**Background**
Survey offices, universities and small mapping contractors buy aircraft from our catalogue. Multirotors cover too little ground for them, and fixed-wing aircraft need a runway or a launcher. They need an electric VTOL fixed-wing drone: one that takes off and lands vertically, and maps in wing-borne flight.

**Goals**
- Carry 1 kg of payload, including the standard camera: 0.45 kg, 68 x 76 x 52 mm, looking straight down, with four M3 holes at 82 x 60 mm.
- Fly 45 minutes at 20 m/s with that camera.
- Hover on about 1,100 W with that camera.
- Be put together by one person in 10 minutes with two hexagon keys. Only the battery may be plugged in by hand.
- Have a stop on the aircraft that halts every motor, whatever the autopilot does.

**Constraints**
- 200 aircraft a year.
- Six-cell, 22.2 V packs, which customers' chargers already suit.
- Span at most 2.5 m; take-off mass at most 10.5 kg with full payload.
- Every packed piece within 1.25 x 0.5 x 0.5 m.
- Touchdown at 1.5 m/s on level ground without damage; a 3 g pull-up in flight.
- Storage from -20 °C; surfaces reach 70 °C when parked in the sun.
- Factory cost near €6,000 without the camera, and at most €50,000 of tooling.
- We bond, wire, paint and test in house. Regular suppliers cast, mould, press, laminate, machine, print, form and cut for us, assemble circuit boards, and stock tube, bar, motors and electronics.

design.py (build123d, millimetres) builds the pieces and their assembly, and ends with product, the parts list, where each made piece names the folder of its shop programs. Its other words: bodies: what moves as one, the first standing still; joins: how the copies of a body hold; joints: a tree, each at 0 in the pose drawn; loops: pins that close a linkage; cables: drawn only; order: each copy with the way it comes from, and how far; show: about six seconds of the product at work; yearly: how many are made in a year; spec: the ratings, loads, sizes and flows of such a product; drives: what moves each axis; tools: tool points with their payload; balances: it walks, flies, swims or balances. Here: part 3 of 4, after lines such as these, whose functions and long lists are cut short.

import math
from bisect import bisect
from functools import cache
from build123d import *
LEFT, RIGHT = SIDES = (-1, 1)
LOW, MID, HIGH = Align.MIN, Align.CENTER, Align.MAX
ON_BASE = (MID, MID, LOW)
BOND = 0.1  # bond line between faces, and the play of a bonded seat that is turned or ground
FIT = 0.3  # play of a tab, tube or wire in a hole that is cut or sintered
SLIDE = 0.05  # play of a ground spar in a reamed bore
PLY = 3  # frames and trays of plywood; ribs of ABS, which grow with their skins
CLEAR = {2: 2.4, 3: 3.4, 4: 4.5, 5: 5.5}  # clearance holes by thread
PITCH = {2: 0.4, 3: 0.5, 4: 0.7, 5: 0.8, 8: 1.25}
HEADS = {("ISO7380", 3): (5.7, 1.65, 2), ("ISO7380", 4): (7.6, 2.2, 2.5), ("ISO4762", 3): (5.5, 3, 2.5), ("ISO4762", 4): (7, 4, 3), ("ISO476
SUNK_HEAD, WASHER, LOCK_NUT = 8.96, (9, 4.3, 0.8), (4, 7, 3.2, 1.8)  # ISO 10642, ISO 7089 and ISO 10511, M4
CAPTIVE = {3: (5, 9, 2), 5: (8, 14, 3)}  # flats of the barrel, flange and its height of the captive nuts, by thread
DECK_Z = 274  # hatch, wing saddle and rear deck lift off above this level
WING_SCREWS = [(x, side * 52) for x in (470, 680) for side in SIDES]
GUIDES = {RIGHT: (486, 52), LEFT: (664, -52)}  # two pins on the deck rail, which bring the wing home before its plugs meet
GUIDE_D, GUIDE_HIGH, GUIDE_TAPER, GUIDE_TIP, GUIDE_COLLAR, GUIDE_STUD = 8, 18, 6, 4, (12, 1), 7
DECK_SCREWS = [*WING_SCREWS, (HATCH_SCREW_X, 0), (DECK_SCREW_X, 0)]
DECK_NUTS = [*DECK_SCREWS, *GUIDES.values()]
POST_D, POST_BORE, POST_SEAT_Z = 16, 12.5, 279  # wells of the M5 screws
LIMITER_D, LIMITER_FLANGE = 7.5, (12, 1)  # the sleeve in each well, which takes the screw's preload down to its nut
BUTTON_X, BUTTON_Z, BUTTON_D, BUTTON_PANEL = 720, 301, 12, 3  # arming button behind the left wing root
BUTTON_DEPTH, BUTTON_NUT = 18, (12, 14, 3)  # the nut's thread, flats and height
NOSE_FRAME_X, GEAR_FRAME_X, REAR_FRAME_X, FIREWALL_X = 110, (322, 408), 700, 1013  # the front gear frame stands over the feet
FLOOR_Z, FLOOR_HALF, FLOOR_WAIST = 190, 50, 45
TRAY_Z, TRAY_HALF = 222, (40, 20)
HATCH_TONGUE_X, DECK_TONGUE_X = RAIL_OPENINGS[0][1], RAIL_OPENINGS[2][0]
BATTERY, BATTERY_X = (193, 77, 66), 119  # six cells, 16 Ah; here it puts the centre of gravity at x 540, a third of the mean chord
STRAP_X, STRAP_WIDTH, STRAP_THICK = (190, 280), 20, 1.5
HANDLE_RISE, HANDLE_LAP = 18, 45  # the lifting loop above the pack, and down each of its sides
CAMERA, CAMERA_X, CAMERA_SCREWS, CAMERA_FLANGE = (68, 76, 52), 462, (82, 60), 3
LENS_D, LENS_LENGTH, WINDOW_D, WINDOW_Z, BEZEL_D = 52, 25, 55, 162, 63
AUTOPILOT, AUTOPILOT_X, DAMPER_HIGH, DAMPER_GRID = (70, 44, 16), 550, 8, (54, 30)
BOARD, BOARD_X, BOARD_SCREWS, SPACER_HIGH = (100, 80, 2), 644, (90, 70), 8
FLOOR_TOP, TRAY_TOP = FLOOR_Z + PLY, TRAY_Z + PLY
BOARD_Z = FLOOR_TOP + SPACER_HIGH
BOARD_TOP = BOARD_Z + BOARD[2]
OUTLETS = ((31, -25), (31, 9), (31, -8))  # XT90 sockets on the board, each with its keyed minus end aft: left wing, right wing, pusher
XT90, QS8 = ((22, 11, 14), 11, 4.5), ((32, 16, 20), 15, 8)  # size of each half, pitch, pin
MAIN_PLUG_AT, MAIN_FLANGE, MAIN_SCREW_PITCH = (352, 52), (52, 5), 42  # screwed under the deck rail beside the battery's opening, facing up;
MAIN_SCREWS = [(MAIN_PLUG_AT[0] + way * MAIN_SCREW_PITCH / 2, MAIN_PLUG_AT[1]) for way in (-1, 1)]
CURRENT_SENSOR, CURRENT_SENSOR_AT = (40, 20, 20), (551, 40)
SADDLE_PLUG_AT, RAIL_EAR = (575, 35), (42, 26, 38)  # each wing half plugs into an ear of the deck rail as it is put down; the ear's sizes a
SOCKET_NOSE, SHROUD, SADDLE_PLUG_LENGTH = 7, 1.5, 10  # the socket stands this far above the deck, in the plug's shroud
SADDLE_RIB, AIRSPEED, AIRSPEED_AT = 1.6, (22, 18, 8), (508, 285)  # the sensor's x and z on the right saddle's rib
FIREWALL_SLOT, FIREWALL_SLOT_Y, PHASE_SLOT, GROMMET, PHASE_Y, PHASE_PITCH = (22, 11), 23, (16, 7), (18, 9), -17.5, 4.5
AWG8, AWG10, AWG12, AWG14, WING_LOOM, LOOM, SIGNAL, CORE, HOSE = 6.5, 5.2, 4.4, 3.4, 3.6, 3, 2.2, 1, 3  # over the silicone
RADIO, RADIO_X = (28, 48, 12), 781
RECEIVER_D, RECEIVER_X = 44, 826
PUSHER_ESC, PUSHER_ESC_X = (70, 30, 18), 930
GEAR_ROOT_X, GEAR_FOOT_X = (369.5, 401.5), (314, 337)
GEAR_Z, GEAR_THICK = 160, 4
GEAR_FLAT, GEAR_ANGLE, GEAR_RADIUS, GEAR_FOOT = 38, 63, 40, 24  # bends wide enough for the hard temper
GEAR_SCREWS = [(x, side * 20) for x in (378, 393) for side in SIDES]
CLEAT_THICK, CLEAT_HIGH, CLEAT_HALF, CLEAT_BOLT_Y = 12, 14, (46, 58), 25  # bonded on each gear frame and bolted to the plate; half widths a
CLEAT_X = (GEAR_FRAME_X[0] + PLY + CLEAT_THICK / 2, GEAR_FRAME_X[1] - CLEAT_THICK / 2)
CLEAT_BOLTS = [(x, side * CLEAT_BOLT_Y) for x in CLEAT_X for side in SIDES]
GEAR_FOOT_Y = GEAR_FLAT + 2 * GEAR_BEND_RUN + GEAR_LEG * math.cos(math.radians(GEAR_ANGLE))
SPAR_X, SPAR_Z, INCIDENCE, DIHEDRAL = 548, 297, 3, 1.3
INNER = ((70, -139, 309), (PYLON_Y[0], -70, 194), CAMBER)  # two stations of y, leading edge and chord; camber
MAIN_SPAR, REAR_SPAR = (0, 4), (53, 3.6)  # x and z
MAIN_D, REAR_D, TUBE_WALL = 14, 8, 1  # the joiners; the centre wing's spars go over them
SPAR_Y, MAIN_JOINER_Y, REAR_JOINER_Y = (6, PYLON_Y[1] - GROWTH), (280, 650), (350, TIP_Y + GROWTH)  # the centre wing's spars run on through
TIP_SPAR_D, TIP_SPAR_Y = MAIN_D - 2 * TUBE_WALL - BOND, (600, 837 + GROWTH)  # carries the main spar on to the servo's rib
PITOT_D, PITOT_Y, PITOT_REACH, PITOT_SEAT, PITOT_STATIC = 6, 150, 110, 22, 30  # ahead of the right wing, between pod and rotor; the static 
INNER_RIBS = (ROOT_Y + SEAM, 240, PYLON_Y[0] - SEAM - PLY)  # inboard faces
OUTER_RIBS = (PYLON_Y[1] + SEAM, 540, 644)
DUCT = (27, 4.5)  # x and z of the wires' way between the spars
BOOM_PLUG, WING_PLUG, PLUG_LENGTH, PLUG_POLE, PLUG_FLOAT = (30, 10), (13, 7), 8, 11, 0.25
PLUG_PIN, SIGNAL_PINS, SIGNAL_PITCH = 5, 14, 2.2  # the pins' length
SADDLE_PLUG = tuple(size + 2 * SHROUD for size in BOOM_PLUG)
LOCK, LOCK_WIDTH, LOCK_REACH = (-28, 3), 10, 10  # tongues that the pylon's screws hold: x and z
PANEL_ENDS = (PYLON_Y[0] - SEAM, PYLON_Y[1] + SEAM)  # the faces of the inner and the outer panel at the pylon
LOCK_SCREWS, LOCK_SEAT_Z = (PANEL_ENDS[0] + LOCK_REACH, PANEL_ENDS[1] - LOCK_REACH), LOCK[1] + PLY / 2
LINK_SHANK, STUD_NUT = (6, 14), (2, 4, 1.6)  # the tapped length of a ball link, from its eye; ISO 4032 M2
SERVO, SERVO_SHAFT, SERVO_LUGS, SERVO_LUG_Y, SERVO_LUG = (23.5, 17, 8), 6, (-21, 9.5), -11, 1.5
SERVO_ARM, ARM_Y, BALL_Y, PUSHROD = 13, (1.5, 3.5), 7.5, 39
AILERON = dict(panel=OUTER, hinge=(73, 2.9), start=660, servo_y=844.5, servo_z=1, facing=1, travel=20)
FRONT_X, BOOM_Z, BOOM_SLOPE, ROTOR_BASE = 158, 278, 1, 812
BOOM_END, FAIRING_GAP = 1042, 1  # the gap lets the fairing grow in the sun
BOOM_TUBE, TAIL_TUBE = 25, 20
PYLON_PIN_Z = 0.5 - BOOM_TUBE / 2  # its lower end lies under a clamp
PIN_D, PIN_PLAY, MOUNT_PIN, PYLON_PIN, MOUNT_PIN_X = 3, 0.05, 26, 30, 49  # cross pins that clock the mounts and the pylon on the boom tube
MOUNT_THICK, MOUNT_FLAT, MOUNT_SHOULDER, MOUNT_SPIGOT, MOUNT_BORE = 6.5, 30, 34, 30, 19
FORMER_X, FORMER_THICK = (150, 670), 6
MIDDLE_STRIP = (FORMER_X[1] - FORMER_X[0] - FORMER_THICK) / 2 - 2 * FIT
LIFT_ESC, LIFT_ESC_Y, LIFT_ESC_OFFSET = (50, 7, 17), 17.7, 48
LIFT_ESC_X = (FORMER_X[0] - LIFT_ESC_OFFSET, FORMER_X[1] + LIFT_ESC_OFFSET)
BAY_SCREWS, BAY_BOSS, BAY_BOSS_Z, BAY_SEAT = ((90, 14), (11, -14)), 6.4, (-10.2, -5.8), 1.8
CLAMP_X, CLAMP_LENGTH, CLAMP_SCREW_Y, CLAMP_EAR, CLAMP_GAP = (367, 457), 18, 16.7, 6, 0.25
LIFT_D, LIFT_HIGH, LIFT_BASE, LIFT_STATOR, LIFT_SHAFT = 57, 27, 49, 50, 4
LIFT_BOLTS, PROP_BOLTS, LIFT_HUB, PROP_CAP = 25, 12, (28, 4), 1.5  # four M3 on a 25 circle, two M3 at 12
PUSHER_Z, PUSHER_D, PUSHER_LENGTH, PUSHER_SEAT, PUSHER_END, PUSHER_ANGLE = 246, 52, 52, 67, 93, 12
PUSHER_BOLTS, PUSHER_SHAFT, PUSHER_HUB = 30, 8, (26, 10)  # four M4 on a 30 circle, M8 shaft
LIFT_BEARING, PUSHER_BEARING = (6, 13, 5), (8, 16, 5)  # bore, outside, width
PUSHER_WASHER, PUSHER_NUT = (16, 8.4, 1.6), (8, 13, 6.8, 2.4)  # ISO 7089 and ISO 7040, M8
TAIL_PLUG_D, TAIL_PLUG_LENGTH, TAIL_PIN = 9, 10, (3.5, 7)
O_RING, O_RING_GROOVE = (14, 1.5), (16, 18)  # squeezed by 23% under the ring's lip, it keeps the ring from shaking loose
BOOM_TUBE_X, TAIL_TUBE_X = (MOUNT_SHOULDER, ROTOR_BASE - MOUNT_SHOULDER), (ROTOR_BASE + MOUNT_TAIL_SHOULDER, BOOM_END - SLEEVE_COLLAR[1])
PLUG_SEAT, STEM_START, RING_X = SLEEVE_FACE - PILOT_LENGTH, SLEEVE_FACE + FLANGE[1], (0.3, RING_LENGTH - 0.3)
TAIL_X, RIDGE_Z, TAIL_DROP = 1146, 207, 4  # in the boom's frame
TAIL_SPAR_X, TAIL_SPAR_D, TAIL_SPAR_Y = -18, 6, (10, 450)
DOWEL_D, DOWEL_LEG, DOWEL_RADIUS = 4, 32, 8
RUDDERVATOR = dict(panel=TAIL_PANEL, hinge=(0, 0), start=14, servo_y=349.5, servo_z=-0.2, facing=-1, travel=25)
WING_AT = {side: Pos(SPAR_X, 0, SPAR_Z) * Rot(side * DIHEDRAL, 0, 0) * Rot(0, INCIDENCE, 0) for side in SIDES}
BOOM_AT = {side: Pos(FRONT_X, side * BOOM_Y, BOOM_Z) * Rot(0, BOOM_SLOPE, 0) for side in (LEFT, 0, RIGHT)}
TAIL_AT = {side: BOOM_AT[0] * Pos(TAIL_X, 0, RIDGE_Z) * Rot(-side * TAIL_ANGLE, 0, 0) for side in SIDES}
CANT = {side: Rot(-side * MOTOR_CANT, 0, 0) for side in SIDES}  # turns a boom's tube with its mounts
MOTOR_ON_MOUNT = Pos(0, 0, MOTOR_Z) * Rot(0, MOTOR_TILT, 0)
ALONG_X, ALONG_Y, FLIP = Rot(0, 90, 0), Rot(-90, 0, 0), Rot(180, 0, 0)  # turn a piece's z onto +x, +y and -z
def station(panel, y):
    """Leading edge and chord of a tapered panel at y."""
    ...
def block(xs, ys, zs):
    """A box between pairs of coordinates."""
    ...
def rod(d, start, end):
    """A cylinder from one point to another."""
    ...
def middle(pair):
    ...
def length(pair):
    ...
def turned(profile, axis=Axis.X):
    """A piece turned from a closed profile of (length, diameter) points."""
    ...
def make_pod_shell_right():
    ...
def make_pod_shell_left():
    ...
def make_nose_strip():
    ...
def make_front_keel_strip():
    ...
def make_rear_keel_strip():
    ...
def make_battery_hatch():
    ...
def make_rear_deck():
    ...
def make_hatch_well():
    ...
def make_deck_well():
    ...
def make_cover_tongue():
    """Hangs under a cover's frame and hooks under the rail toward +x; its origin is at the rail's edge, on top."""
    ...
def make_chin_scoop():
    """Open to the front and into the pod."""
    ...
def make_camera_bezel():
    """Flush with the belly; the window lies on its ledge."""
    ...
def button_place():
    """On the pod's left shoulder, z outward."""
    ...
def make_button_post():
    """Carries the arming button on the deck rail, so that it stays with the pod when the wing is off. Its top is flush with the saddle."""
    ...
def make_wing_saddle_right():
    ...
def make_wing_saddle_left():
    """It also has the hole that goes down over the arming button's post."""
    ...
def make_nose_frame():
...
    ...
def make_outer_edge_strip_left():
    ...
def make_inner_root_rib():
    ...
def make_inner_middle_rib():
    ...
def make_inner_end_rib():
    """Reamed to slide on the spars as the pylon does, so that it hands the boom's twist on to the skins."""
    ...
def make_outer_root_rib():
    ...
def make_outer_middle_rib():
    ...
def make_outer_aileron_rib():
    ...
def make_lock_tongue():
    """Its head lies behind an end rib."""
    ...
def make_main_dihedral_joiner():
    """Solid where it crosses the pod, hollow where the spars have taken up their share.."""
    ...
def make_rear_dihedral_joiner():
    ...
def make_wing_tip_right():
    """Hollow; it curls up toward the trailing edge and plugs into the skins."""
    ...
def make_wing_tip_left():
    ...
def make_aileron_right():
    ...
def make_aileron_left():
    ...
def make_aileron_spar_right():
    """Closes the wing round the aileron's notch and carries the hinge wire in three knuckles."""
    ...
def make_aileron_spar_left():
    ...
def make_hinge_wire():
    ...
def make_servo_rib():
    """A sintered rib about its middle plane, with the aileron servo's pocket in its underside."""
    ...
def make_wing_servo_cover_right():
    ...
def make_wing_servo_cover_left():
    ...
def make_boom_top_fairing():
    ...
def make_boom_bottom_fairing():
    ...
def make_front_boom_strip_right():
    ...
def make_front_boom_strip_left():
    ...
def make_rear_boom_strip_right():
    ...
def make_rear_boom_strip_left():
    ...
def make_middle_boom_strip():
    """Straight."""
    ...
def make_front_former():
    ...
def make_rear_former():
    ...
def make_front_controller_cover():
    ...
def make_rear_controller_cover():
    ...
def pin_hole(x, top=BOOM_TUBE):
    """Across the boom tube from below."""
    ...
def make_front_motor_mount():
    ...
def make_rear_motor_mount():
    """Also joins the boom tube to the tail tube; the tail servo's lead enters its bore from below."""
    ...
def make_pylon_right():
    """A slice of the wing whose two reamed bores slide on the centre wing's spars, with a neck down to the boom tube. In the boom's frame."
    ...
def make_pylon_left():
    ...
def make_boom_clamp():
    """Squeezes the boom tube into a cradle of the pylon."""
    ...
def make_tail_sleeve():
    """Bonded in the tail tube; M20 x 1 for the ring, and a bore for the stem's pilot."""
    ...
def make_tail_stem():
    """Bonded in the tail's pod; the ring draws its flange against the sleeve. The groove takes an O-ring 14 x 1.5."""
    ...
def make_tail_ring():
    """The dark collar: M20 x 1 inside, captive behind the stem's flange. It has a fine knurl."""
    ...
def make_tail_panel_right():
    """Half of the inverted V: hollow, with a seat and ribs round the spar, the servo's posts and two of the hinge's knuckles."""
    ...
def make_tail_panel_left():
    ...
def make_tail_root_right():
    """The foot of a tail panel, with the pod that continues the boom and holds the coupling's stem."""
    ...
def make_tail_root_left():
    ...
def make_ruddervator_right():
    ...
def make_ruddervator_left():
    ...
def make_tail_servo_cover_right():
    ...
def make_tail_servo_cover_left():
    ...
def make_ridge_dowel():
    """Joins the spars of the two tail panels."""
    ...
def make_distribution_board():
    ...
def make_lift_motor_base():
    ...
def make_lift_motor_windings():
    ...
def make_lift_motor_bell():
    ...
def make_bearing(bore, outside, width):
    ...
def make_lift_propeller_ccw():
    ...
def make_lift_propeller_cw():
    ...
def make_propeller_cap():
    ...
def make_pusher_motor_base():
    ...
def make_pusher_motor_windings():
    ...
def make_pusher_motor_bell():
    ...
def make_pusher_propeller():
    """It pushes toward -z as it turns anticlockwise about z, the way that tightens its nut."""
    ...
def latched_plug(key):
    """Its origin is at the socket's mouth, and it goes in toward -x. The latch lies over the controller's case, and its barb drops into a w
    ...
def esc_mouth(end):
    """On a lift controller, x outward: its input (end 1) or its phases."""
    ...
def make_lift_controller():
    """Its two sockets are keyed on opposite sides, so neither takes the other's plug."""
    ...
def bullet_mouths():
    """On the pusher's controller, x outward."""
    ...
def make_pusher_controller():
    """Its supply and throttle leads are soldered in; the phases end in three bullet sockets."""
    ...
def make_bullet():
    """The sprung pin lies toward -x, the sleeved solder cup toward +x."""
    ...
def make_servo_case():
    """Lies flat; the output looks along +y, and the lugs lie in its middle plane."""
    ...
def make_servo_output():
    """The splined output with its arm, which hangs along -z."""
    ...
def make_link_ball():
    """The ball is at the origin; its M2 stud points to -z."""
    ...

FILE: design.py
def make_link_eye():
    with BuildPart() as eye:
        Cylinder(3.6, 3, rotation=(90, 0, 0))
        add([block((2.6, 6), (-1.2, 1.2), (-1.6, 1.6)), rod(4.2, (4.5, 0, 0), (LINK_SHANK[1], 0, 0))])
        Sphere(2.43, mode=Mode.SUBTRACT)
        add(rod(2, (LINK_SHANK[0] - 0.5, 0, 0), (LINK_SHANK[1], 0, 0)), mode=Mode.SUBTRACT)
    return eye.part


# ---------------------------------------------------------------- bought: supply, avionics and plugs


def case(size, corner=3, edge=1):
    """A plain housing standing on z = 0."""
    with BuildPart() as unit:
        Box(*size, align=ON_BASE)
        fillet(unit.edges().filter_by(Axis.Z), corner)
        chamfer(unit.edges().group_by(Axis.Z)[-1], edge)
    return unit.part


def make_battery():
    with BuildPart() as pack:
        Box(*BATTERY, align=(LOW, MID, LOW))
        fillet(pack.edges().filter_by(Axis.X), 4)
    return pack.part


def make_battery_strap():
    """Hook and loop, round the battery and through the floor."""
    wide, high = BATTERY[1], BATTERY[2] + PLY
    with BuildPart() as strap:
        with BuildSketch(Plane.YZ):
            with Locations((0, high / 2 - PLY)):
                Rectangle(wide + 2 * STRAP_THICK, high + 2 * STRAP_THICK)
                Rectangle(wide, high, mode=Mode.SUBTRACT)
        extrude(amount=STRAP_WIDTH / 2, both=True)
        fillet(strap.edges().filter_by(Axis.X).group_by(Axis.Z)[-2], 4)
        fillet(strap.edges().filter_by(Axis.X).group_by(Axis.Z)[-1], 4 + STRAP_THICK)
    return strap.part

def make_battery_handle():
    """A loop of webbing over the pack's middle, bonded down both of its sides."""
    wide, high, bend = BATTERY[1], HANDLE_LAP + HANDLE_RISE, HANDLE_RISE
    with BuildPart() as loop:
        with BuildSketch(Plane.YZ):
            with Locations((0, BATTERY[2] - HANDLE_LAP)):
                RectangleRounded(wide + 2 * STRAP_THICK, 2 * (high + STRAP_THICK), bend + STRAP_THICK)
                RectangleRounded(wide, 2 * high, bend, mode=Mode.SUBTRACT)
                Rectangle(2 * wide, 2 * high, align=(MID, HIGH), mode=Mode.SUBTRACT)
        extrude(amount=STRAP_WIDTH / 2, both=True)
    return loop.part


def make_battery_bumper():
    with BuildPart() as pad:
        with BuildSketch():
            RectangleRounded(40, 50, 5)
        extrude(amount=BATTERY_X - NOSE_FRAME_X - PLY)
    return pad.part


def make_camera():
    """Looks down; its flange stands on z = 0."""
    with BuildPart() as camera:
        add(case(CAMERA, 5, 2))
        with BuildSketch():
            RectangleRounded(CAMERA_SCREWS[0] + 10, CAMERA[1] - 4, 5)
            with GridLocations(*CAMERA_SCREWS, 2, 2):
                Circle(CLEAR[3] / 2, mode=Mode.SUBTRACT)
        extrude(amount=CAMERA_FLANGE)
        add(turned([(0, 0), (0, LENS_D), (2 - LENS_LENGTH, LENS_D), (-LENS_LENGTH, LENS_D - 4), (-LENS_LENGTH, LENS_D - 10), (3 - LENS_LENGTH, LENS_D - 22), (3 - LENS_LENGTH, 0)], Axis.Z))
    return camera.part


def make_disc(d, high):
    with BuildPart() as disc:
        Cylinder(d / 2, high, align=ON_BASE)
    return disc.part


def make_autopilot():
    with BuildPart() as unit:
        add(case(AUTOPILOT, 4, 2))
        with Locations((0, 0, AUTOPILOT[2])), GridLocations(15, 26, 4, 2):
            Box(11, 4.5, 8, mode=Mode.SUBTRACT)  # keyed sockets
    return unit.part


def make_satellite_receiver():
    with BuildPart() as unit:
        Cylinder(RECEIVER_D / 2, 13, align=ON_BASE)
        fillet(unit.edges().group_by(Axis.Z)[-1], 5)
    return unit.part


def make_pitot_tube():
    """A pitot-static probe along x, its tip at the origin: a mouth, four static holes, and a nipple for each of the two hoses."""
    long = PITOT_REACH + PITOT_SEAT
    with BuildPart() as probe:
        add(turned([(0, 1.5), (0, 2.6), (2, 4.8), (6, PITOT_D), (long, PITOT_D), (long, 0), (12, 0), (12, 1.5)]))
        add([Rot(angle, 0, 0) * rod(1, (PITOT_STATIC, 0, 1.5), (PITOT_STATIC, 0, PITOT_D)) for angle in range(45, 360, 90)], mode=Mode.SUBTRACT)
        add([rod(2, (long, y, 0), (long + 5, y, 0)) for y in (-HOSE / 2, HOSE / 2)])
    return probe.part


def make_arming_button():
    """Its head bears on z = 0."""
    return turned([(-BUTTON_DEPTH, 0), (-BUTTON_DEPTH, BUTTON_D), (0, BUTTON_D), (0, BUTTON_D + 2), (0.8, BUTTON_D + 2), (1.5, BUTTON_D - 1), (1.5, 9.4), (0.4, 9.4), (0.4, 9), (1.5, 9), (1.5, 0)], Axis.Z)


def power_plug(size, pitch, pin, male):
    """Half of a keyed two-pole plug, from z = 0 up; the male half's pins stand below. The pole at the chamfered end, toward -x, is minus."""
    long, wide, high = size
    with BuildPart() as half:
        Box(long, wide, high, align=ON_BASE)
        chamfer(half.edges().filter_by(Axis.Z).group_by(Axis.X)[0], wide / 4)  # the key
        with Locations((0, 0, 0 if male else high)), GridLocations(pitch, 0, 2, 1):
            Cylinder(pin / 2, high - 2, align=(MID, MID, HIGH), mode=Mode.ADD if male else Mode.SUBTRACT)
    return half.part


def make_main_plug():
    """The panel version: its flange lies behind the plywood, and has two M3 inserts."""
    long, thick = MAIN_FLANGE
    with BuildPart() as plug:
        add(power_plug(*QS8, male=True))
        with BuildSketch(Plane.XY.offset(PLY)):
            RectangleRounded(long, QS8[0][1], 4)
            with GridLocations(MAIN_SCREW_PITCH, 0, 2, 1):
                Circle(3 / 2, mode=Mode.SUBTRACT)
        extrude(amount=thick)
    return plug.part


def poles(size):
    """The contacts of a panel plug: x, z and diameter."""
    if size is WING_PLUG:
        return [(x, 0, 1) for x in (-3.5, 0, 2.5)]
    columns = SIGNAL_PINS // 2
    return [(-PLUG_POLE, 0, 4.5), (PLUG_POLE, 0, 4.5), *((SIGNAL_PITCH * (k - (columns - 1) / 2), z, 1) for k in range(columns) for z in (-1.5, 1.5))]


def contacts(size, face, way, male):
    """Pins with tapered tips, or the holes for them, from y = face toward way."""
    def outline(d):
        hole = d + 2 * PLUG_FLOAT
        return [(0, 0), (0, d), (PLUG_PIN - 0.5, d), (PLUG_PIN, d - 0.6), (PLUG_PIN, 0)] if male else [(0, 0), (0, hole + 0.4), (0.3, hole), (PLUG_PIN + 0.5, hole), (PLUG_PIN + 0.5, 0)]

    return [Pos(x, face, z) * Rot(0, 0, way * 90) * turned(outline(d)) for x, z, d in poles(size)]


def plug_body(size, flanged):
    """The joint's face is y = 0. The flanged half lies toward -y, with its flange behind the rib or rail."""
    with BuildPart() as body:
        with BuildSketch(Plane.XZ):
            RectangleRounded(*size, 1.9)
        extrude(amount=PLUG_LENGTH if flanged else -PLUG_LENGTH)
        if flanged:
            with BuildSketch(Plane.XZ.offset(PLY)):
                RectangleRounded(size[0] + 4, size[1] + 2, 2)
            extrude(amount=1.5)
    return body.part


def panel_plug(size, male, flanged):
    """Half of a plug that mates as its joint goes home; the socket is always the live half, and its sprung contacts float, so that they carry no load."""
    pins = contacts(size, 0, 1 if flanged == male else -1, male)
    with BuildPart() as half:
        add(plug_body(size, flanged))
        add(pins, mode=Mode.ADD if male else Mode.SUBTRACT)
    return half.part


def make_saddle_socket():
    """Its chamfered nose stands above the deck, toward +y."""
    holes = contacts(BOOM_PLUG, SOCKET_NOSE, -1, male=False)
    with BuildPart() as half:
        add(plug_body(BOOM_PLUG, flanged=True))
        with BuildSketch(Plane.XZ):
            RectangleRounded(*BOOM_PLUG, 1.9)
        extrude(amount=-SOCKET_NOSE)
        chamfer(half.edges().group_by(Axis.Y)[-1], 0.8)
        add(holes, mode=Mode.SUBTRACT)
    return half.part


def make_saddle_plug():
    """Its pins lie 2 deep in a shroud that is flush with the saddle's rim, and that centres on the socket's nose before they touch."""
    floor = SOCKET_NOSE + 0.2
    pins = contacts(BOOM_PLUG, floor, -1, male=True)
    with BuildPart() as half:
        with BuildSketch(Plane.XZ):
            RectangleRounded(*SADDLE_PLUG, 1.9)
        extrude(amount=-SADDLE_PLUG_LENGTH)
        with BuildSketch(Plane.XZ):
            RectangleRounded(*(size + 2 * PLUG_FLOAT for size in BOOM_PLUG), 1.9)
        extrude(amount=-floor, mode=Mode.SUBTRACT)
        chamfer(half.faces().sort_by(Axis.Y)[0].inner_wires()[0].edges(), 0.7)
        add(pins)
    return half.part


def round_plug(male):
    """Half of the plug in a tail coupling, along x. Its three poles are rings on one pin, so it mates at any angle."""
    d, long = TAIL_PIN
    if male:
        return turned([(-long, 0), (-long, d - 1.5), (1 - long, d), (0, d), (0, TAIL_PLUG_D), (TAIL_PLUG_LENGTH, TAIL_PLUG_D), (TAIL_PLUG_LENGTH, 0)])
    return turned([(-TAIL_PLUG_LENGTH, 0), (-TAIL_PLUG_LENGTH, TAIL_PLUG_D), (0, TAIL_PLUG_D), (0, d + 1.5), (-0.5, d + 2 * PLUG_FLOAT), (-long - 0.5, d + 2 * PLUG_FLOAT), (-long - 0.5, 0)])


# ---------------------------------------------------------------- bought: tubes and fasteners

TUBES = {  # outside, bore, length; the spars are telescoping tubes, each with 0.1 of play in the next
    "Inner main spar": (MAIN_D + 2 * TUBE_WALL - SLIDE, MAIN_D + BOND, length(SPAR_Y)),
    "Inner rear spar": (REAR_D + 2 * TUBE_WALL - SLIDE, REAR_D + BOND, length(SPAR_Y)),
    "Outer main spar": (MAIN_D, MAIN_D - 2 * TUBE_WALL, length(MAIN_JOINER_Y)),
    "Outer rear spar": (REAR_D, REAR_D - 2 * TUBE_WALL, length(REAR_JOINER_Y)),
    "Tip spar": (TIP_SPAR_D, MAIN_D - 4 * TUBE_WALL, length(TIP_SPAR_Y)),
    "Boom tube": (BOOM_TUBE, BOOM_TUBE - 2 * TUBE_WALL, length(BOOM_TUBE_X)),
    "Tail tube": (TAIL_TUBE, TAIL_TUBE - 2 * TUBE_WALL, length(TAIL_TUBE_X)),
    "Tail spar": (TAIL_SPAR_D, DOWEL_D + BOND, length(TAIL_SPAR_Y)),
}


def make_tube(d, bore, long):
    """Along z from 0."""
    with BuildPart() as tube:
        Cylinder(d / 2, long, align=ON_BASE)
        Hole(bore / 2)
    return tube.part


def make_spar(d, bore, long):
    """A ground tube with a lead-in inside and outside at both ends."""
    with BuildPart() as spar:
        add(make_tube(d, bore, long))
        chamfer(spar.edges().filter_by(GeomType.CIRCLE), 0.3)
    return spar.part


def make_boom_tube():
    """In the boom's frame; its three cross holes lie in one line."""
    with BuildPart() as tube:
        add(Pos(BOOM_TUBE_X[0], 0, 0) * ALONG_X * make_tube(*TUBES["Boom tube"]))
        add([pin_hole(x) for x in (MOUNT_PIN_X, CLAMP_X[0], ROTOR_BASE - MOUNT_PIN_X)], mode=Mode.SUBTRACT)
    return tube.part


def make_dowel(d, long):
    return turned([(0, 0), (0, d - 0.6), (0.3, d), (long - 0.3, d), (long, d - 0.6), (long, 0)], Axis.Z)


def make_guide_pin():
    """A locating pin with a tapered tip and a hexagon socket; its collar bears on z = 0, and its M5 stud points down."""
    (collar, thick), land = GUIDE_COLLAR, GUIDE_HIGH - GUIDE_TAPER
    with BuildPart() as pin:
        add(turned([(-GUIDE_STUD, 0), (-GUIDE_STUD, 5), (0, 5), (0, collar), (thick, collar), (thick, GUIDE_D), (land, GUIDE_D), (GUIDE_HIGH, GUIDE_TIP), (GUIDE_HIGH, 0)], Axis.Z))
        with BuildSketch(Plane.XY.offset(GUIDE_HIGH)):
            RegularPolygon(2.5 / 2, 6, major_radius=False)
        extrude(amount=-3, mode=Mode.SUBTRACT)
    return pin.part


def make_limiter():
    """Its flange lies on z = 0, and its barrel reaches down to the nut."""
    (wide, high), long = LIMITER_FLANGE, POST_SEAT_Z - DECK_Z
    return turned([(high, CLEAR[5]), (high, wide), (0, wide), (0, LIMITER_D), (-long, LIMITER_D), (-long, CLEAR[5])], Axis.Z)


@cache
def make_screw(standard, d, long):
    wide, high, key = HEADS[standard, d]
    with BuildPart() as screw:
        Cylinder(wide / 2, high, align=ON_BASE)
        fillet(screw.edges().group_by(Axis.Z)[-1], high * (0.1 if standard == "ISO4762" else 0.7))
        Cylinder(d / 2, long, align=(MID, MID, HIGH))
        with BuildSketch(Plane.XY.offset(high)):
            RegularPolygon(key / 2, 6, major_radius=False)
        extrude(amount=-high * 0.55, mode=Mode.SUBTRACT)
    return screw.part


def make_sunk_screw(d, long):
    """ISO 10642; the top of its head is z = 0."""
    with BuildPart() as screw:
        add(turned([(0, 0), (0, SUNK_HEAD), ((d - SUNK_HEAD) / 2, d), (-long, d), (-long, 0)], Axis.Z))
        with BuildSketch():
            RegularPolygon(2.5 / 2, 6, major_radius=False)
        extrude(amount=-1.5, mode=Mode.SUBTRACT)
    return screw.part


def make_nut(d, flats, high, collar=0):
    with BuildPart() as nut:
        with BuildSketch():
            RegularPolygon(flats / 2, 6, major_radius=False)
            Circle(d / 2, mode=Mode.SUBTRACT)
        extrude(amount=high)
        if collar:
            add(Pos(0, 0, high) * make_tube(flats - 1.4, d, collar))
    return nut.part


def make_captive_nut(d):
    """Its hexagon stands in the plywood from z = 0 up, flush with the top; its flange lies below."""
    flats, flange, high = CAPTIVE[d]
    with BuildPart() as nut:
        add([make_nut(d, flats, PLY), Pos(0, 0, -high) * make_tube(flange, d, high)])
    return nut.part


def make_insert(d, long):
    return turned([(0, d), (0, d + 1), (-long, d + 1), (-long, d)], Axis.Z)


def make_o_ring(bore, cord):
    with BuildPart() as seal:
        Torus((bore + cord) / 2, cord / 2)
    return seal.part


def make_stud(d, long):
    return turned([(0, 0), (0, d), (-long, d), (-long, 0)], Axis.Z)


# ---------------------------------------------------------------- where the copies lie; left comes before right


def spot(at, x=0, y=0, z=0):
    """A point of a limb's frame, in the aircraft's."""
    return (at * Pos(x, y, z)).position


def heading(at, x=0, y=0, z=0):
    """A direction of a limb's frame, in the aircraft's."""
    return [*(spot(at, x, y, z) - at.position)]


def toward(way):
    """Turns a piece's z onto +y or -y."""
    return Rot(-way * 90, 0, 0)


def on_span(side, at, y):
    """In the wing, through the point (x, z), with z outboard."""
    return WING_AT[side] * Pos(at[0], side * y, at[1]) * toward(side)


def rib_places(y):
    return [WING_AT[side] * Pos(0, side * (y + PLY / 2), 0) for side in SIDES]


def end_places(at, outer):
    """On the end rib of the inner or the outer panel, with y toward the pylon."""
    return [WING_AT[side] * Pos(at[0], side * PANEL_ENDS[outer], at[1]) * (FLIP if (side > 0) == outer else Location()) for side in SIDES]


def vee_place(spar):
    """Where the two halves of a spar meet."""
    x, _, z = spot(Rot(0, INCIDENCE, 0), spar[0], 0, spar[1])
    return Pos(SPAR_X + x, 0, SPAR_Z + z / math.cos(math.radians(DIHEDRAL)))


def on_booms(*xs):
    return [BOOM_AT[side] * Pos(x, 0, 0) for side in SIDES for x in xs]


def on_tubes(*xs):
    """The same, turned by the motors' cant."""
    return [BOOM_AT[side] * CANT[side] * Pos(x, 0, 0) for side in SIDES for x in xs]


def bolt_circle(at, d):
    return [at * Rot(0, 0, angle) * Pos(d / 2, 0, 0) for angle in (45, 135, 225, 315)]


HAND = {LEFT: "left", RIGHT: "right"}
ROTORS = ("left front", "left rear", "right front", "right rear")
SPIN = (-1, 1, 1, -1)  # seen from above, 1 is anticlockwise; this way round, both the cant and the wing's twist help the yaw
LIFT_AT = [at * MOTOR_ON_MOUNT for at in on_tubes(0, ROTOR_BASE)]
PROP_AT = [at * Pos(0, 0, LIFT_HIGH) for at in LIFT_AT]
PUSHER_AT = Pos(FIREWALL_X + PLY, 0, PUSHER_Z) * ALONG_X
PUSHER_PROP_AT = PUSHER_AT * Pos(0, 0, PUSHER_SEAT) * Rot(0, 0, PUSHER_ANGLE - 90)
CLAMP_SCREW_AT = [at * Pos(0, way * CLAMP_SCREW_Y, 0) * FLIP for at in on_booms(*CLAMP_X) for way in SIDES]
BAY_SCREW_AT = [BOOM_AT[side] * Pos(x + end * offset, y, BAY_BOSS_Z[0]) * FLIP for side in SIDES for x, end in zip(FORMER_X, (-1, 1)) for offset, y in BAY_SCREWS]
ESC_AT = [BOOM_AT[side] * Pos(x, LIFT_ESC_Y - LIFT_ESC[1] / 2, 0) * ALONG_Y * Rot(0, 0, turn) for side in SIDES for x, turn in zip(LIFT_ESC_X, (0, 180))]  # each with its input toward the wing
PUSHER_ESC_AT = Pos(PUSHER_ESC_X, 0, TRAY_TOP)
CLEAT_TOP = GEAR_Z + GEAR_THICK + CLEAT_HIGH
MIDDLE_STRIP_X = [middle(FORMER_X) + way * (MIDDLE_STRIP / 2 + FIT) for way in (-1, 1)]
OUTLET_AT = [Pos(BOARD_X + x, y, BOARD_TOP) * Rot(0, 0, 180) for x, y in OUTLETS]
SADDLE_PLUGS = [Pos(SADDLE_PLUG_AT[0], side * SADDLE_PLUG_AT[1], DECK_Z) * Rot(90, 0, 0) for side in SIDES]
SENSOR_AT = Pos(AIRSPEED_AT[0], WING_SCREWS[1][1] - SADDLE_RIB / 2, AIRSPEED_AT[1]) * Rot(90, 0, 0)
PITOT_AT = WING_AT[RIGHT] * Pos(station(INNER, PITOT_Y)[0] - PITOT_REACH, PITOT_Y, 0)
MAIN_PLUG = Pos(*MAIN_PLUG_AT, DECK_Z) * Rot(0, 180, 0)  # its pins point up, minus aft
FLAPS = {f"{HAND[side]} {name}": (flap, side, frames[side]) for name, flap, frames in (("aileron", AILERON, WING_AT), ("ruddervator", RUDDERVATOR, TAIL_AT)) for side in SIDES}
SERVOS = [(at * servo_place(flap, side), side * flap["facing"]) for flap, side, at in FLAPS.values()]  # place, and the way its output looks
BALLS = [(at * Pos(x, 0, -SERVO_ARM), way) for at, way in SERVOS for x in (0, PUSHROD)]  # on the arm, then on the horn
LUG_AT = [at * Pos(x, way * SERVO_LUG_Y, 0) * FLIP for at, way in SERVOS for x in SERVO_LUGS]
HINGE_AT = [at * Pos(flap["hinge"][0], side * middle(flap_span(flap)), flap["hinge"][1]) * ALONG_Y for flap, side, at in FLAPS.values()]

if __name__ == "__main__":
    assembly = Compound(children=[
        Location() * make_pod_shell_left(),  # Pod shell left-1
        Location() * make_pod_shell_right(),  # Pod shell right-1
        Location() * make_nose_strip(),  # Nose strip-1
        Location() * make_front_keel_strip(),  # Front keel strip-1
        Location() * make_rear_keel_strip(),  # Rear keel strip-1
        Pos(NOSE_FRAME_X, 0, 0) * make_nose_frame(),  # Nose frame-1
        Pos(GEAR_FRAME_X[0], 0, 0) * make_front_gear_frame(),  # Front gear frame-1
        Pos(GEAR_FRAME_X[1], 0, 0) * make_rear_gear_frame(),  # Rear gear frame-1
        Pos(REAR_FRAME_X, 0, 0) * make_rear_frame(),  # Rear frame-1
        Pos(FIREWALL_X, 0, 0) * make_firewall(),  # Firewall-1
        Pos(FIREWALL_X, PHASE_Y, PUSHER_Z) * ALONG_X * make_lead_grommet(),  # Lead grommet-1
        Pos(0, 0, DECK_Z - PLY) * make_deck_rail(),  # Deck rail-1
        Pos(0, 0, FLOOR_Z) * make_equipment_floor(),  # Equipment floor-1
        Pos(0, 0, TRAY_Z) * make_rear_tray(),  # Rear tray-1
        *[Pos(x, y, DECK_Z - PLY) * make_captive_nut(5) for x, y in DECK_NUTS],  # Deck nut
        *[Pos(x, y, DECK_Z) * make_guide_pin() for x, y in GUIDES.values()],  # Guide pin
        *[Pos(x, y, POST_SEAT_Z) * make_limiter() for x, y in DECK_SCREWS],  # Deck sleeve
        *[Pos(x, y, POST_SEAT_Z + LIMITER_FLANGE[1]) * make_screw("ISO4762", 5, 12) for x, y in DECK_SCREWS],  # Deck screw
        *[Pos(x, y, FLOOR_Z) * make_captive_nut(3) for x, y in FLOOR_SCREWS],  # Floor nut
        Location() * make_battery_hatch(),  # Battery hatch-1
        Pos(0, 0, DECK_Z) * make_hatch_frame(),  # Hatch frame-1
        Location() * make_hatch_well(),  # Hatch well-1
        Location() * make_rear_deck(),  # Rear deck-1
        Pos(0, 0, DECK_Z) * make_deck_frame(),  # Deck frame-1
        Location() * make_deck_well(),  # Deck well-1
        *[Pos(x, 0, DECK_Z) * Rot(0, 0, turn) * make_cover_tongue() for x, turn in ((HATCH_TONGUE_X, 0), (DECK_TONGUE_X, 180))],  # Cover tongue
        Location() * make_chin_scoop(),  # Chin scoop-1
        PITOT_AT * make_pitot_tube(),  # Pitot tube-1
        Location() * make_camera_bezel(),  # Camera bezel-1
        Pos(CAMERA_X, 0, WINDOW_Z) * make_disc(WINDOW_D, 2),  # Camera window-1
        Pos(0, 0, GEAR_Z) * make_gear_plate(),  # Gear plate-1
        *[Pos(x, 0, GEAR_Z + GEAR_THICK) * make_gear_cleat() for x in CLEAT_X],  # Gear cleat
        *[Pos(x, y, GEAR_Z) * FLIP * make_sunk_screw(4, 25) for x, y in CLEAT_BOLTS],  # Cleat bolt
        *[Pos(x, y, CLEAT_TOP) * make_tube(*WASHER) for x, y in CLEAT_BOLTS],  # Cleat washer
        *[Pos(x, y, CLEAT_TOP + WASHER[2]) * make_nut(*LOCK_NUT) for x, y in CLEAT_BOLTS],  # Cleat nut
        Location() * make_gear_bow(),  # Gear bow-1
        *[Pos(x, y, GEAR_Z - GEAR_THICK) * FLIP * make_screw("ISO7380", 4, 8) for x, y in GEAR_SCREWS],  # Gear screw
        *[Pos(middle(GEAR_FOOT_X), side * (GEAR_FOOT_Y + GEAR_FOOT / 2), 0) * make_strut_pad() for side in SIDES],  # Strut pad
        Location() * make_ventral_fin(),  # Ventral fin-1
        Location() * make_fin_pad(),  # Fin pad-1
        Pos(BATTERY_X, 0, FLOOR_TOP) * make_battery(),  # Battery-1
        Pos(BATTERY_X + BATTERY[0] / 2, 0, FLOOR_TOP) * make_battery_handle(),  # Battery handle-1
        *[Pos(x, 0, FLOOR_TOP) * make_battery_strap() for x in STRAP_X],  # Battery strap
        Pos(NOSE_FRAME_X + PLY, 0, FLOOR_TOP + BATTERY[2] / 2) * ALONG_X * make_battery_bumper(),  # Battery bumper-1
        MAIN_PLUG * Pos(0, 0, -QS8[0][2]) * power_plug(*QS8, male=False),  # Main socket-1
        MAIN_PLUG * make_main_plug(),  # Main plug-1
        *[Pos(x, y, DECK_Z) * make_screw("ISO7380", 3, 8) for x, y in MAIN_SCREWS],  # Main plug screw
        Pos(*CURRENT_SENSOR_AT, FLOOR_TOP) * case(CURRENT_SENSOR),  # Current sensor-1
        Pos(CAMERA_X, 0, FLOOR_TOP) * make_camera(),  # Camera-1
        *[Pos(x, y, FLOOR_TOP + CAMERA_FLANGE) * make_screw("ISO4762", 3, 8) for x, y in grid(CAMERA_X, CAMERA_SCREWS)],  # Camera screw
        *[Pos(x, y, FLOOR_TOP) * make_disc(10, DAMPER_HIGH) for x, y in grid(AUTOPILOT_X, DAMPER_GRID)],  # Autopilot damper
        Pos(AUTOPILOT_X, 0, FLOOR_TOP + DAMPER_HIGH) * make_autopilot(),  # Autopilot-1
        Pos(BOARD_X, 0, BOARD_Z) * make_distribution_board(),  # Distribution board-1
        *[Pos(x, y, FLOOR_TOP) * make_tube(6, 3.2, SPACER_HIGH) for x, y in grid(BOARD_X, BOARD_SCREWS)],  # Board spacer
        *[Pos(x, y, BOARD_TOP) * make_screw("ISO7380", 3, 16) for x, y in grid(BOARD_X, BOARD_SCREWS)],  # Board screw
        *[at * power_plug(*XT90, male=False) for at in OUTLET_AT],  # Outlet socket
        *[at * Pos(0, 0, XT90[0][2]) * power_plug(*XT90, male=True) for at in OUTLET_AT],  # Outlet plug
        *[at * make_saddle_socket() for at in SADDLE_PLUGS],  # Saddle socket
        *[at * make_saddle_plug() for at in SADDLE_PLUGS],  # Saddle plug
        Pos(RADIO_X, 0, TRAY_TOP) * case(RADIO),  # Radio-1
        Pos(RECEIVER_X, 0, DECK_Z) * make_satellite_receiver(),  # Satellite receiver-1
        SENSOR_AT * case(AIRSPEED),  # Airspeed sensor-1
        Location() * make_button_post(),  # Button post-1
        button_place() * make_arming_button(),  # Arming button-1
        button_place() * Pos(0, 0, -BUTTON_PANEL) * FLIP * make_nut(*BUTTON_NUT),  # Button nut-1
        PUSHER_ESC_AT * make_pusher_controller(),  # Pusher controller-1
        *[PUSHER_ESC_AT * at * make_bullet() for at in bullet_mouths()],  # Pusher bullet
        PUSHER_AT * make_pusher_motor_base(),  # Pusher motor base-1
        PUSHER_AT * make_pusher_motor_windings(),  # Pusher motor windings-1
        *[PUSHER_AT * Pos(0, 0, z) * make_bearing(*PUSHER_BEARING) for z in (1, PUSHER_LENGTH - 12)],  # Pusher motor bearing
        PUSHER_AT * make_pusher_motor_bell(),  # Pusher motor bell-1
        *[at * Pos(0, 0, -PLY) * FLIP * make_screw("ISO4762", 4, 8) for at in bolt_circle(PUSHER_AT, PUSHER_BOLTS)],  # Pusher screw
        PUSHER_PROP_AT * make_pusher_propeller(),  # Pusher propeller-1
        PUSHER_PROP_AT * Pos(0, 0, PUSHER_HUB[1]) * make_tube(*PUSHER_WASHER),  # Pusher washer-1
        PUSHER_PROP_AT * Pos(0, 0, PUSHER_HUB[1] + PUSHER_WASHER[2]) * make_nut(*PUSHER_NUT),  # Pusher nut-1
        Location() * make_wing_saddle_left(),  # Wing saddle left-1
        Location() * make_wing_saddle_right(),  # Wing saddle right-1
        vee_place(MAIN_SPAR) * make_main_dihedral_joiner(),  # Main dihedral joiner-1
        vee_place(REAR_SPAR) * make_rear_dihedral_joiner(),  # Rear dihedral joiner-1
        *[on_span(side, MAIN_SPAR, SPAR_Y[0]) * make_spar(*TUBES["Inner main spar"]) for side in SIDES],  # Inner main spar
        *[on_span(side, REAR_SPAR, SPAR_Y[0]) * make_spar(*TUBES["Inner rear spar"]) for side in SIDES],  # Inner rear spar
        *[at * make_inner_root_rib() for at in rib_places(INNER_RIBS[0])],  # Inner root rib
        *[at * make_inner_middle_rib() for at in rib_places(INNER_RIBS[1])],  # Inner middle rib
        *[at * make_inner_end_rib() for at in rib_places(INNER_RIBS[2])],  # Inner end rib
        WING_AT[LEFT] * make_inner_edge_strip_left(),  # Inner edge strip left-1
        WING_AT[RIGHT] * make_inner_edge_strip_right(),  # Inner edge strip right-1
        WING_AT[LEFT] * make_inner_top_skin_left(),  # Inner top skin left-1
        WING_AT[RIGHT] * make_inner_top_skin_right(),  # Inner top skin right-1
        WING_AT[LEFT] * make_inner_bottom_skin_left(),  # Inner bottom skin left-1
        WING_AT[RIGHT] * make_inner_bottom_skin_right(),  # Inner bottom skin right-1
        *[at * make_lock_tongue() for outer in (False, True) for at in end_places(LOCK, outer)],  # Lock tongue
        *[WING_AT[side] * Pos(LOCK[0], side * y, LOCK_SEAT_Z) * make_screw("ISO4762", 3, 5) for y in LOCK_SCREWS for side in SIDES],  # Lock screw
        *[at * panel_plug(BOOM_PLUG, male=True, flanged=False) for at in end_places(DUCT, False)],  # Boom plug
        *[at * panel_plug(BOOM_PLUG, male=False, flanged=True) for at in end_places(DUCT, False)],  # Boom socket
        *[at * panel_plug(WING_PLUG, male=True, flanged=True) for at in end_places(DUCT, True)],  # Wing plug
        *[at * panel_plug(WING_PLUG, male=False, flanged=False) for at in end_places(DUCT, True)],  # Wing socket
        *[on_span(side, MAIN_SPAR, MAIN_JOINER_Y[0]) * make_spar(*TUBES["Outer main spar"]) for side in SIDES],  # Outer main spar
        *[on_span(side, REAR_SPAR, REAR_JOINER_Y[0]) * make_spar(*TUBES["Outer rear spar"]) for side in SIDES],  # Outer rear spar
        *[on_span(side, MAIN_SPAR, TIP_SPAR_Y[0]) * make_spar(*TUBES["Tip spar"]) for side in SIDES],  # Tip spar
        *[at * make_outer_root_rib() for at in rib_places(OUTER_RIBS[0])],  # Outer root rib
        *[at * make_outer_middle_rib() for at in rib_places(OUTER_RIBS[1])],  # Outer middle rib
        *[at * make_outer_aileron_rib() for at in rib_places(OUTER_RIBS[2])],  # Outer aileron rib

        *[WING_AT[side] * Pos(0, side * servo_screws(AILERON)[0][1], 0) * make_servo_rib() for side in SIDES],  # Servo rib
        WING_AT[LEFT] * make_middle_edge_strip_left(),  # Middle edge strip left-1
        WING_AT[RIGHT] * make_middle_edge_strip_right(),  # Middle edge strip right-1
        WING_AT[LEFT] * make_outer_edge_strip_left(),  # Outer edge strip left-1
        WING_AT[RIGHT] * make_outer_edge_strip_right(),  # Outer edge strip right-1
        WING_AT[LEFT] * make_outer_top_skin_left(),  # Outer top skin left-1
        WING_AT[RIGHT] * make_outer_top_skin_right(),  # Outer top skin right-1
        WING_AT[LEFT] * make_outer_bottom_skin_left(),  # Outer bottom skin left-1
        WING_AT[RIGHT] * make_outer_bottom_skin_right(),  # Outer bottom skin right-1
        WING_AT[LEFT] * make_wing_tip_left(),  # Wing tip left-1
        WING_AT[RIGHT] * make_wing_tip_right(),  # Wing tip right-1
        WING_AT[LEFT] * make_aileron_spar_left(),  # Aileron spar left-1
        WING_AT[RIGHT] * make_aileron_spar_right(),  # Aileron spar right-1
        WING_AT[LEFT] * make_aileron_left(),  # Aileron left-1
        WING_AT[RIGHT] * make_aileron_right(),  # Aileron right-1
        WING_AT[LEFT] * make_wing_servo_cover_left(),  # Wing servo cover left-1
        WING_AT[RIGHT] * make_wing_servo_cover_right(),  # Wing servo cover right-1
        BOOM_AT[LEFT] * make_pylon_left(),  # Pylon left-1
        BOOM_AT[RIGHT] * make_pylon_right(),  # Pylon right-1
        *[at * make_boom_clamp() for at in on_booms(*CLAMP_X)],  # Boom clamp
        *[at * make_insert(3, 6) for at in CLAMP_SCREW_AT],  # Clamp insert
        *[at * Pos(0, 0, CLAMP_EAR) * make_screw("ISO4762", 3, 12) for at in CLAMP_SCREW_AT],  # Clamp screw
        *[at * make_boom_top_fairing() for at in on_booms(0)],  # Boom top fairing
        *[at * make_boom_bottom_fairing() for at in on_booms(0)],  # Boom bottom fairing
        *[at * make_boom_tube() for at in on_tubes(0)],  # Boom tube
        *[at * Pos(0, 0, PYLON_PIN_Z) * make_dowel(PIN_D, PYLON_PIN) for at in on_tubes(CLAMP_X[0])],  # Pylon pin
        *[at * Pos(0, 0, -MOUNT_PIN / 2) * make_dowel(PIN_D, MOUNT_PIN) for at in on_tubes(MOUNT_PIN_X, ROTOR_BASE - MOUNT_PIN_X)],  # Mount pin
        *[at * ALONG_X * make_tube(*TUBES["Tail tube"]) for at in on_booms(TAIL_TUBE_X[0])],  # Tail tube
        *[at * make_front_former() for at in on_booms(FORMER_X[0])],  # Front former
        *[at * make_rear_former() for at in on_booms(FORMER_X[1])],  # Rear former
        *[at * make_front_boom_strip_left() for at in on_booms(0)],  # Front boom strip left
        *[at * make_front_boom_strip_right() for at in on_booms(0)],  # Front boom strip right
        *[at * make_rear_boom_strip_left() for at in on_booms(0)],  # Rear boom strip left
        *[at * make_rear_boom_strip_right() for at in on_booms(0)],  # Rear boom strip right
        *[at * Rot(0, 0, turn) * make_middle_boom_strip() for at in on_booms(*MIDDLE_STRIP_X) for turn in (180, 0)],  # Middle boom strip
        *[at * make_front_motor_mount() for at in on_tubes(0)],  # Front motor mount
        *[at * make_rear_motor_mount() for at in on_tubes(ROTOR_BASE)],  # Rear motor mount
        *[at * make_lift_controller() for at in ESC_AT],  # Lift controller
        *[at * esc_mouth(1) * latched_plug(1) for at in ESC_AT],  # Controller plug
        *[at * esc_mouth(-1) * latched_plug(-1) for at in ESC_AT],  # Phase plug
        *[at * make_front_controller_cover() for at in on_booms(0)],  # Front controller cover
        *[at * make_rear_controller_cover() for at in on_booms(0)],  # Rear controller cover
        *[at * make_insert(2, 3) for at in BAY_SCREW_AT],  # Cover insert
        *[at * Pos(0, 0, BAY_SEAT) * make_screw("ISO7045", 2, 6) for at in BAY_SCREW_AT],  # Cover screw
        *[at * make_lift_motor_base() for at in LIFT_AT],  # Lift motor base
        *[at * make_lift_motor_windings() for at in LIFT_AT],  # Lift motor windings
        *[at * Pos(0, 0, z) * make_bearing(*LIFT_BEARING) for at in LIFT_AT for z in (1, LIFT_HIGH - 10.5)],  # Lift motor bearing
        *[at * make_lift_motor_bell() for at in LIFT_AT],  # Lift motor bell
        *[hole * Pos(0, 0, -MOUNT_THICK) * FLIP * make_screw("ISO4762", 3, 10) for at in LIFT_AT for hole in bolt_circle(at, LIFT_BOLTS)],  # Motor screw
        *[at * make_lift_propeller_ccw() for at, spin in zip(PROP_AT, SPIN) if spin > 0],  # Lift propeller CCW
        *[at * make_lift_propeller_cw() for at, spin in zip(PROP_AT, SPIN) if spin < 0],  # Lift propeller CW
        *[at * Pos(0, 0, LIFT_HUB[1]) * make_propeller_cap() for at in PROP_AT],  # Propeller cap
        *[at * Pos(way * PROP_BOLTS / 2, 0, LIFT_HUB[1] + PROP_CAP) * make_screw("ISO7380", 3, 10) for at in PROP_AT for way in (-1, 1)],  # Propeller screw
        *[at * make_tail_sleeve() for at in on_booms(BOOM_END)],  # Tail sleeve
        *[at * make_tail_ring() for at in on_booms(BOOM_END)],  # Tail ring
        *[at * make_tail_stem() for at in on_booms(BOOM_END)],  # Tail stem
        *[at * ALONG_X * make_o_ring(*O_RING) for at in on_booms(BOOM_END + middle(O_RING_GROOVE))],  # Tail O-ring
        *[at * round_plug(male=False) for at in on_booms(BOOM_END + PLUG_SEAT)],  # Tail socket
        *[at * round_plug(male=True) for at in on_booms(BOOM_END + PLUG_SEAT)],  # Tail plug
        TAIL_AT[LEFT] * make_tail_root_left(),  # Tail root left-1
        TAIL_AT[RIGHT] * make_tail_root_right(),  # Tail root right-1
        TAIL_AT[LEFT] * make_tail_panel_left(),  # Tail panel left-1
        TAIL_AT[RIGHT] * make_tail_panel_right(),  # Tail panel right-1
        *[TAIL_AT[side] * Pos(TAIL_SPAR_X, side * TAIL_SPAR_Y[0], 0) * toward(side) * make_tube(*TUBES["Tail spar"]) for side in SIDES],  # Tail spar
        BOOM_AT[0] * Pos(TAIL_X + TAIL_SPAR_X, 0, RIDGE_Z) * FLIP * make_ridge_dowel(),  # Ridge dowel-1
        TAIL_AT[LEFT] * make_ruddervator_left(),  # Ruddervator left-1
        TAIL_AT[RIGHT] * make_ruddervator_right(),  # Ruddervator right-1
        TAIL_AT[LEFT] * make_tail_servo_cover_left(),  # Tail servo cover left-1
        TAIL_AT[RIGHT] * make_tail_servo_cover_right(),  # Tail servo cover right-1
        *[at * make_hinge_wire() for at in HINGE_AT],  # Hinge wire
        *[at * Rot(90 - way * 90, 0, 0) * make_servo_case() for at, way in SERVOS],  # Servo case
        *[at * Rot(0, 0, 90 - way * 90) * make_servo_output() for at, way in SERVOS],  # Servo output
        *[at * Pos(0, 0, -SERVO_LUG / 2) * make_insert(2, 3) for at in LUG_AT],  # Servo insert
        *[at * Pos(0, 0, SERVO_LUG / 2 + 2) * make_screw("ISO7045", 2, 6) for at in LUG_AT],  # Servo screw
        *[at * Pos(0, way * BALL_Y, 0) * toward(way) * make_link_ball() for at, way in BALLS],  # Link ball
        *[at * Pos(0, way * ARM_Y[0], 0) * toward(-way) * make_nut(*STUD_NUT) for at, way in BALLS],  # Link nut
        *[at * Pos(0, way * BALL_Y, 0) * Rot(0, 0, 180 * k) * make_link_eye() for k, (at, way) in enumerate(BALLS)],  # Link eye
        *[at * Pos(LINK_SHANK[0], way * BALL_Y, -SERVO_ARM) * Rot(0, -90, 0) * make_stud(2, PUSHROD - 2 * LINK_SHANK[0]) for at, way in SERVOS],  # Pushrod
    ])


# ---------------------------------------------------------------- pieces

WHITE, BLACK, CARBON, ANODISED = "#f2f0ee paint", "#17181a plastic", "#202226 plastic", "#141517 anodised aluminium"


def handed(*names):
    return [f"{name} {hand}" for name in names for hand in HAND.values()]


def made(material, finish, *names):
    return {name: {"folder": name.lower().replace(" ", "_"), "material": material, "finish": finish} for name in names}


def unit(name, grams, finish=BLACK, material="ABS", **more):
    return {"bought": name, "grams": grams, "finish": finish, "material": material, **more}


def thread(d, start, end, male=False, pitch=None):
    return {"male": male, "d": d, "pitch": pitch or PITCH[d], "from": [*start], "to": [*end]}


def bolt_threads(d, circle, deep):
    return [thread(d, spot(at), spot(at, z=deep)) for at in bolt_circle(Location(), circle)]


def carbon_tube(d, bore, long):
    return unit(f"roll-wrapped carbon tube {d:g} x {bore:g}, ground outside, {long:g} long", round(math.pi / 4 * (d * d - bore * bore) * long * 1.55e-3), CARBON, "carbon fibre")


LIFT_MOTOR = "brushless outrunner motor 5012, 400 KV, 24 V 40 A, shaft 6 with a pilot of 4"
PUSHER_MOTOR = "brushless outrunner motor 5052, 400 KV, 24 V 60 A, shaft 8"
SERVO_UNIT = "hobby servo 8 mm thin, digital, metal gears, 7.4 V, 0.45 N m"
BALL_LINK = "ball link M2, ball 4.8"
BUTTON = "lit panel push button 12 mm, latching, two make contacts, 5 V"
PANEL_POLES = f"2 poles 90 A and {SIGNAL_PINS} signal poles 3 A"

PIECES = {
    **made("ABS", WHITE, *handed("Pod shell", "Inner top skin", "Inner bottom skin", "Outer top skin", "Outer bottom skin"), "Battery hatch", "Rear deck", "Boom top fairing", "Boom bottom fairing"),
    **made("PA12", WHITE, *handed("Wing saddle", "Wing tip", "Pylon", "Aileron", "Aileron spar", "Wing servo cover", "Tail root", "Tail panel", "Ruddervator", "Tail servo cover"), "Inner edge strip right", "Ventral fin", "Chin scoop", "Camera bezel", "Hatch well", "Deck well", "Button post", "Front controller cover", "Rear controller cover"),
    **made("PA12", "light grey plastic", "Cover tongue", "Servo rib", "Front former", "Rear former", "Boom clamp"),
    **made("PA12", "light grey plastic", "Nose strip", "Front keel strip", "Rear keel strip", "Inner edge strip left", "Middle boom strip", *handed("Middle edge strip", "Outer edge strip", "Front boom strip", "Rear boom strip")),
    **made("plywood", "birch", "Nose frame", "Front gear frame", "Rear gear frame", "Rear frame", "Deck rail", "Equipment floor", "Rear tray", "Hatch frame", "Deck frame", "Gear cleat"),
    **made("ABS", "white plastic", "Inner root rib", "Inner middle rib", "Inner end rib", "Outer root rib", "Outer middle rib", "Outer aileron rib"),
    **made("aluminium 6061-T6", ANODISED, "Firewall", "Gear plate", "Front motor mount", "Rear motor mount"),
    **made("aluminium 6061-T6", "aluminium", "Lock tongue", "Tail stem"),
    **made("aluminium 6061-T6", "anodised aluminium", "Tail sleeve"),  # the coat parts it from the carbon
    **made("aluminium 7075-T6", "anodised aluminium", "Main dihedral joiner", "Rear dihedral joiner"),  # likewise
    **made("aluminium 6061-T6", "#3a3b3e anodised aluminium", "Tail ring"),
    **made("aluminium 7075-T6", WHITE, "Gear bow"),
    **made("stainless steel 304", "stainless steel", "Hinge wire", "Ridge dowel"),
    **made("rubber", "light grey rubber", "Strut pad", "Fin pad", "Lead grommet"),
    **made("foam", "dark grey foam", "Battery bumper"),
    **made("FR4", "green plastic", "Distribution board"),
    **{name: carbon_tube(*sizes) for name, sizes in TUBES.items()},
    "Lift motor base": unit(LIFT_MOTOR, 24, ANODISED, "aluminium", threads=bolt_threads(3, LIFT_BOLTS, 4)),
    "Lift motor windings": unit(LIFT_MOTOR, 92, "copper", "copper"),
    "Lift motor bearing": unit(LIFT_MOTOR, 3, "steel", "steel"),
    "Lift motor bell": unit(LIFT_MOTOR, 66, ANODISED, "aluminium", threads=[thread(3, (x, 0, LIFT_HIGH), (x, 0, LIFT_HIGH - 5)) for x in (-PROP_BOLTS / 2, PROP_BOLTS / 2)]),
    "Lift propeller CCW": unit("carbon propeller 17 x 5.8, anticlockwise", 27, CARBON, "carbon fibre"),
    "Lift propeller CW": unit("carbon propeller 17 x 5.8, clockwise", 27, CARBON, "carbon fibre"),
    "Propeller cap": unit("propeller clamp plate 20 mm, two holes at 12", 1.2, ANODISED, "aluminium"),
    "Lift controller": unit("brushless speed controller 12 to 26 V 45 A with active brake and opto-isolated input", 16, ANODISED, "aluminium"),
    "Controller plug": unit("keyed latching plug 14 x 4.5, 4 poles: 2 poles 45 A and 2 signal poles", 1.5, material="PA6"),
    "Phase plug": unit("keyed latching plug 14 x 4.5, 3 poles 45 A", 1.5, material="PA6"),
    "Pusher bullet": unit("gold-plated bullet plug 4 mm, 80 A, sleeved", 1.8, material="brass"),
    "Pusher motor base": unit(PUSHER_MOTOR, 42, ANODISED, "aluminium", threads=bolt_threads(4, PUSHER_BOLTS, 6)),
    "Pusher motor windings": unit(PUSHER_MOTOR, 160, "copper", "copper"),
    "Pusher motor bearing": unit(PUSHER_MOTOR, 4, "steel", "steel"),
    "Pusher motor bell": unit(PUSHER_MOTOR, 130, ANODISED, "aluminium", threads=[thread(8, (0, 0, PUSHER_END), (0, 0, PUSHER_SEAT + 7), male=True)]),
    "Pusher propeller": unit("carbon pusher propeller 16 x 12", 34, CARBON, "carbon fibre"),
    "Pusher controller": unit("brushless speed controller 12 to 26 V 80 A with opto-isolated input", 70, ANODISED, "aluminium"),
    "Servo case": unit(SERVO_UNIT, 8.5, ANODISED, "aluminium"),
    "Servo output": unit(SERVO_UNIT, 0.6, "white plastic", "PA6"),
    "Link ball": unit(BALL_LINK, 0.8, "brass", "brass", threads=[thread(2, (0, 0, ARM_Y[1] - BALL_Y - 4.5), (0, 0, ARM_Y[1] - BALL_Y), male=True)]),
    "Link eye": unit(BALL_LINK, 0.3, "white plastic", "PA6", threads=[thread(2, (LINK_SHANK[1], 0, 0), (LINK_SHANK[0] - 0.5, 0, 0))]),
    "Battery": unit("lithium polymer battery 6S 22.2 V 16 Ah 15 C with protection board and thermistor", 2010, "#2b3a55 plastic"),
    "Battery strap": unit("hook-and-loop strap 20 x 400", 7, "black fabric", "fabric"),
    "Battery handle": unit("self-adhesive webbing lifting loop 20 x 190", 4, "black fabric", "fabric"),
    "Main socket": unit("QS8-S anti-spark socket 150 A, 300 A for 30 s", 24, material="PA6"),  # on the battery's leads
    "Main plug": unit("QS8 panel plug 150 A, 300 A for 30 s", 24, material="PA6", threads=[thread(3, (x, 0, PLY), (x, 0, PLY + MAIN_FLANGE[1])) for x in (-MAIN_SCREW_PITCH / 2, MAIN_SCREW_PITCH / 2)]),
    "Current sensor": unit("Hall current sensor 250 A, 5 V", 22),
    "Outlet socket": unit("XT90 board socket 90 A", 7, "yellow plastic", "PA6"),
    "Outlet plug": unit("XT90 plug 90 A", 7, "yellow plastic", "PA6"),
    "Saddle plug": unit(f"shrouded blind-mate plug, {PANEL_POLES}", 8, material="PA6"),
    "Saddle socket": unit(f"blind-mate socket with floating contacts, {PANEL_POLES}", 9, material="PA6"),
    "Boom plug": unit(f"panel plug, {PANEL_POLES}", 7, material="PA6"),
    "Boom socket": unit(f"panel socket with floating contacts, {PANEL_POLES}", 7, material="PA6"),
    "Wing plug": unit("panel plug, 3 poles 3 A", 1.5, material="PA6"),
    "Wing socket": unit("panel socket with floating contacts, 3 poles 3 A", 1.5, material="PA6"),
    "Tail plug": unit("coaxial plug insert 9 mm, 3 poles 3 A", 1.2, material="PA6"),
    "Tail socket": unit("coaxial socket insert 9 mm, 3 poles 3 A", 1.2, material="PA6"),
    "Camera": unit("mapping camera 24 MP with 25 mm lens, 12 to 28 V 6 W", 450, ANODISED, "aluminium"),
    "Camera window": unit("glass window 55 x 2", 12, "clear", "glass"),
    "Autopilot": unit("autopilot with two inertial sensors and two barometers, 5 V 2.5 W", 60, "dark grey plastic"),
    "Autopilot damper": unit("self-adhesive damping foam pad 10 x 8", 0.2, "dark grey foam", "foam"),
    "Radio": unit("data link radio 900 MHz with antenna, 5 V 2 W", 24, "dark grey plastic"),
    "Satellite receiver": unit("satellite receiver with compass, 5 V 0.5 W", 30),
    "Airspeed sensor": unit("air data sensor: 1 psi differential, with a barometer on its static port, 5 V", 5),
    "Pitot tube": unit(f"pitot-static tube {PITOT_D} x {PITOT_REACH + PITOT_SEAT}", 7, "aluminium", "aluminium"),
    "Arming button": unit(BUTTON, 7, "stainless steel", "stainless steel", threads=[thread(BUTTON_D, (0, 0, -12), (0, 0, -1), male=True, pitch=0.75)]),
    "Button nut": unit("panel nut M12 x 0.75", 1, "nickel", "brass", threads=[thread(BUTTON_D, (0, 0, 0), (0, 0, BUTTON_NUT[2]), pitch=0.75)]),
    "Board spacer": unit("nylon spacer 6 x 3.2 x 8", 0.2, "white plastic", "PA6"),
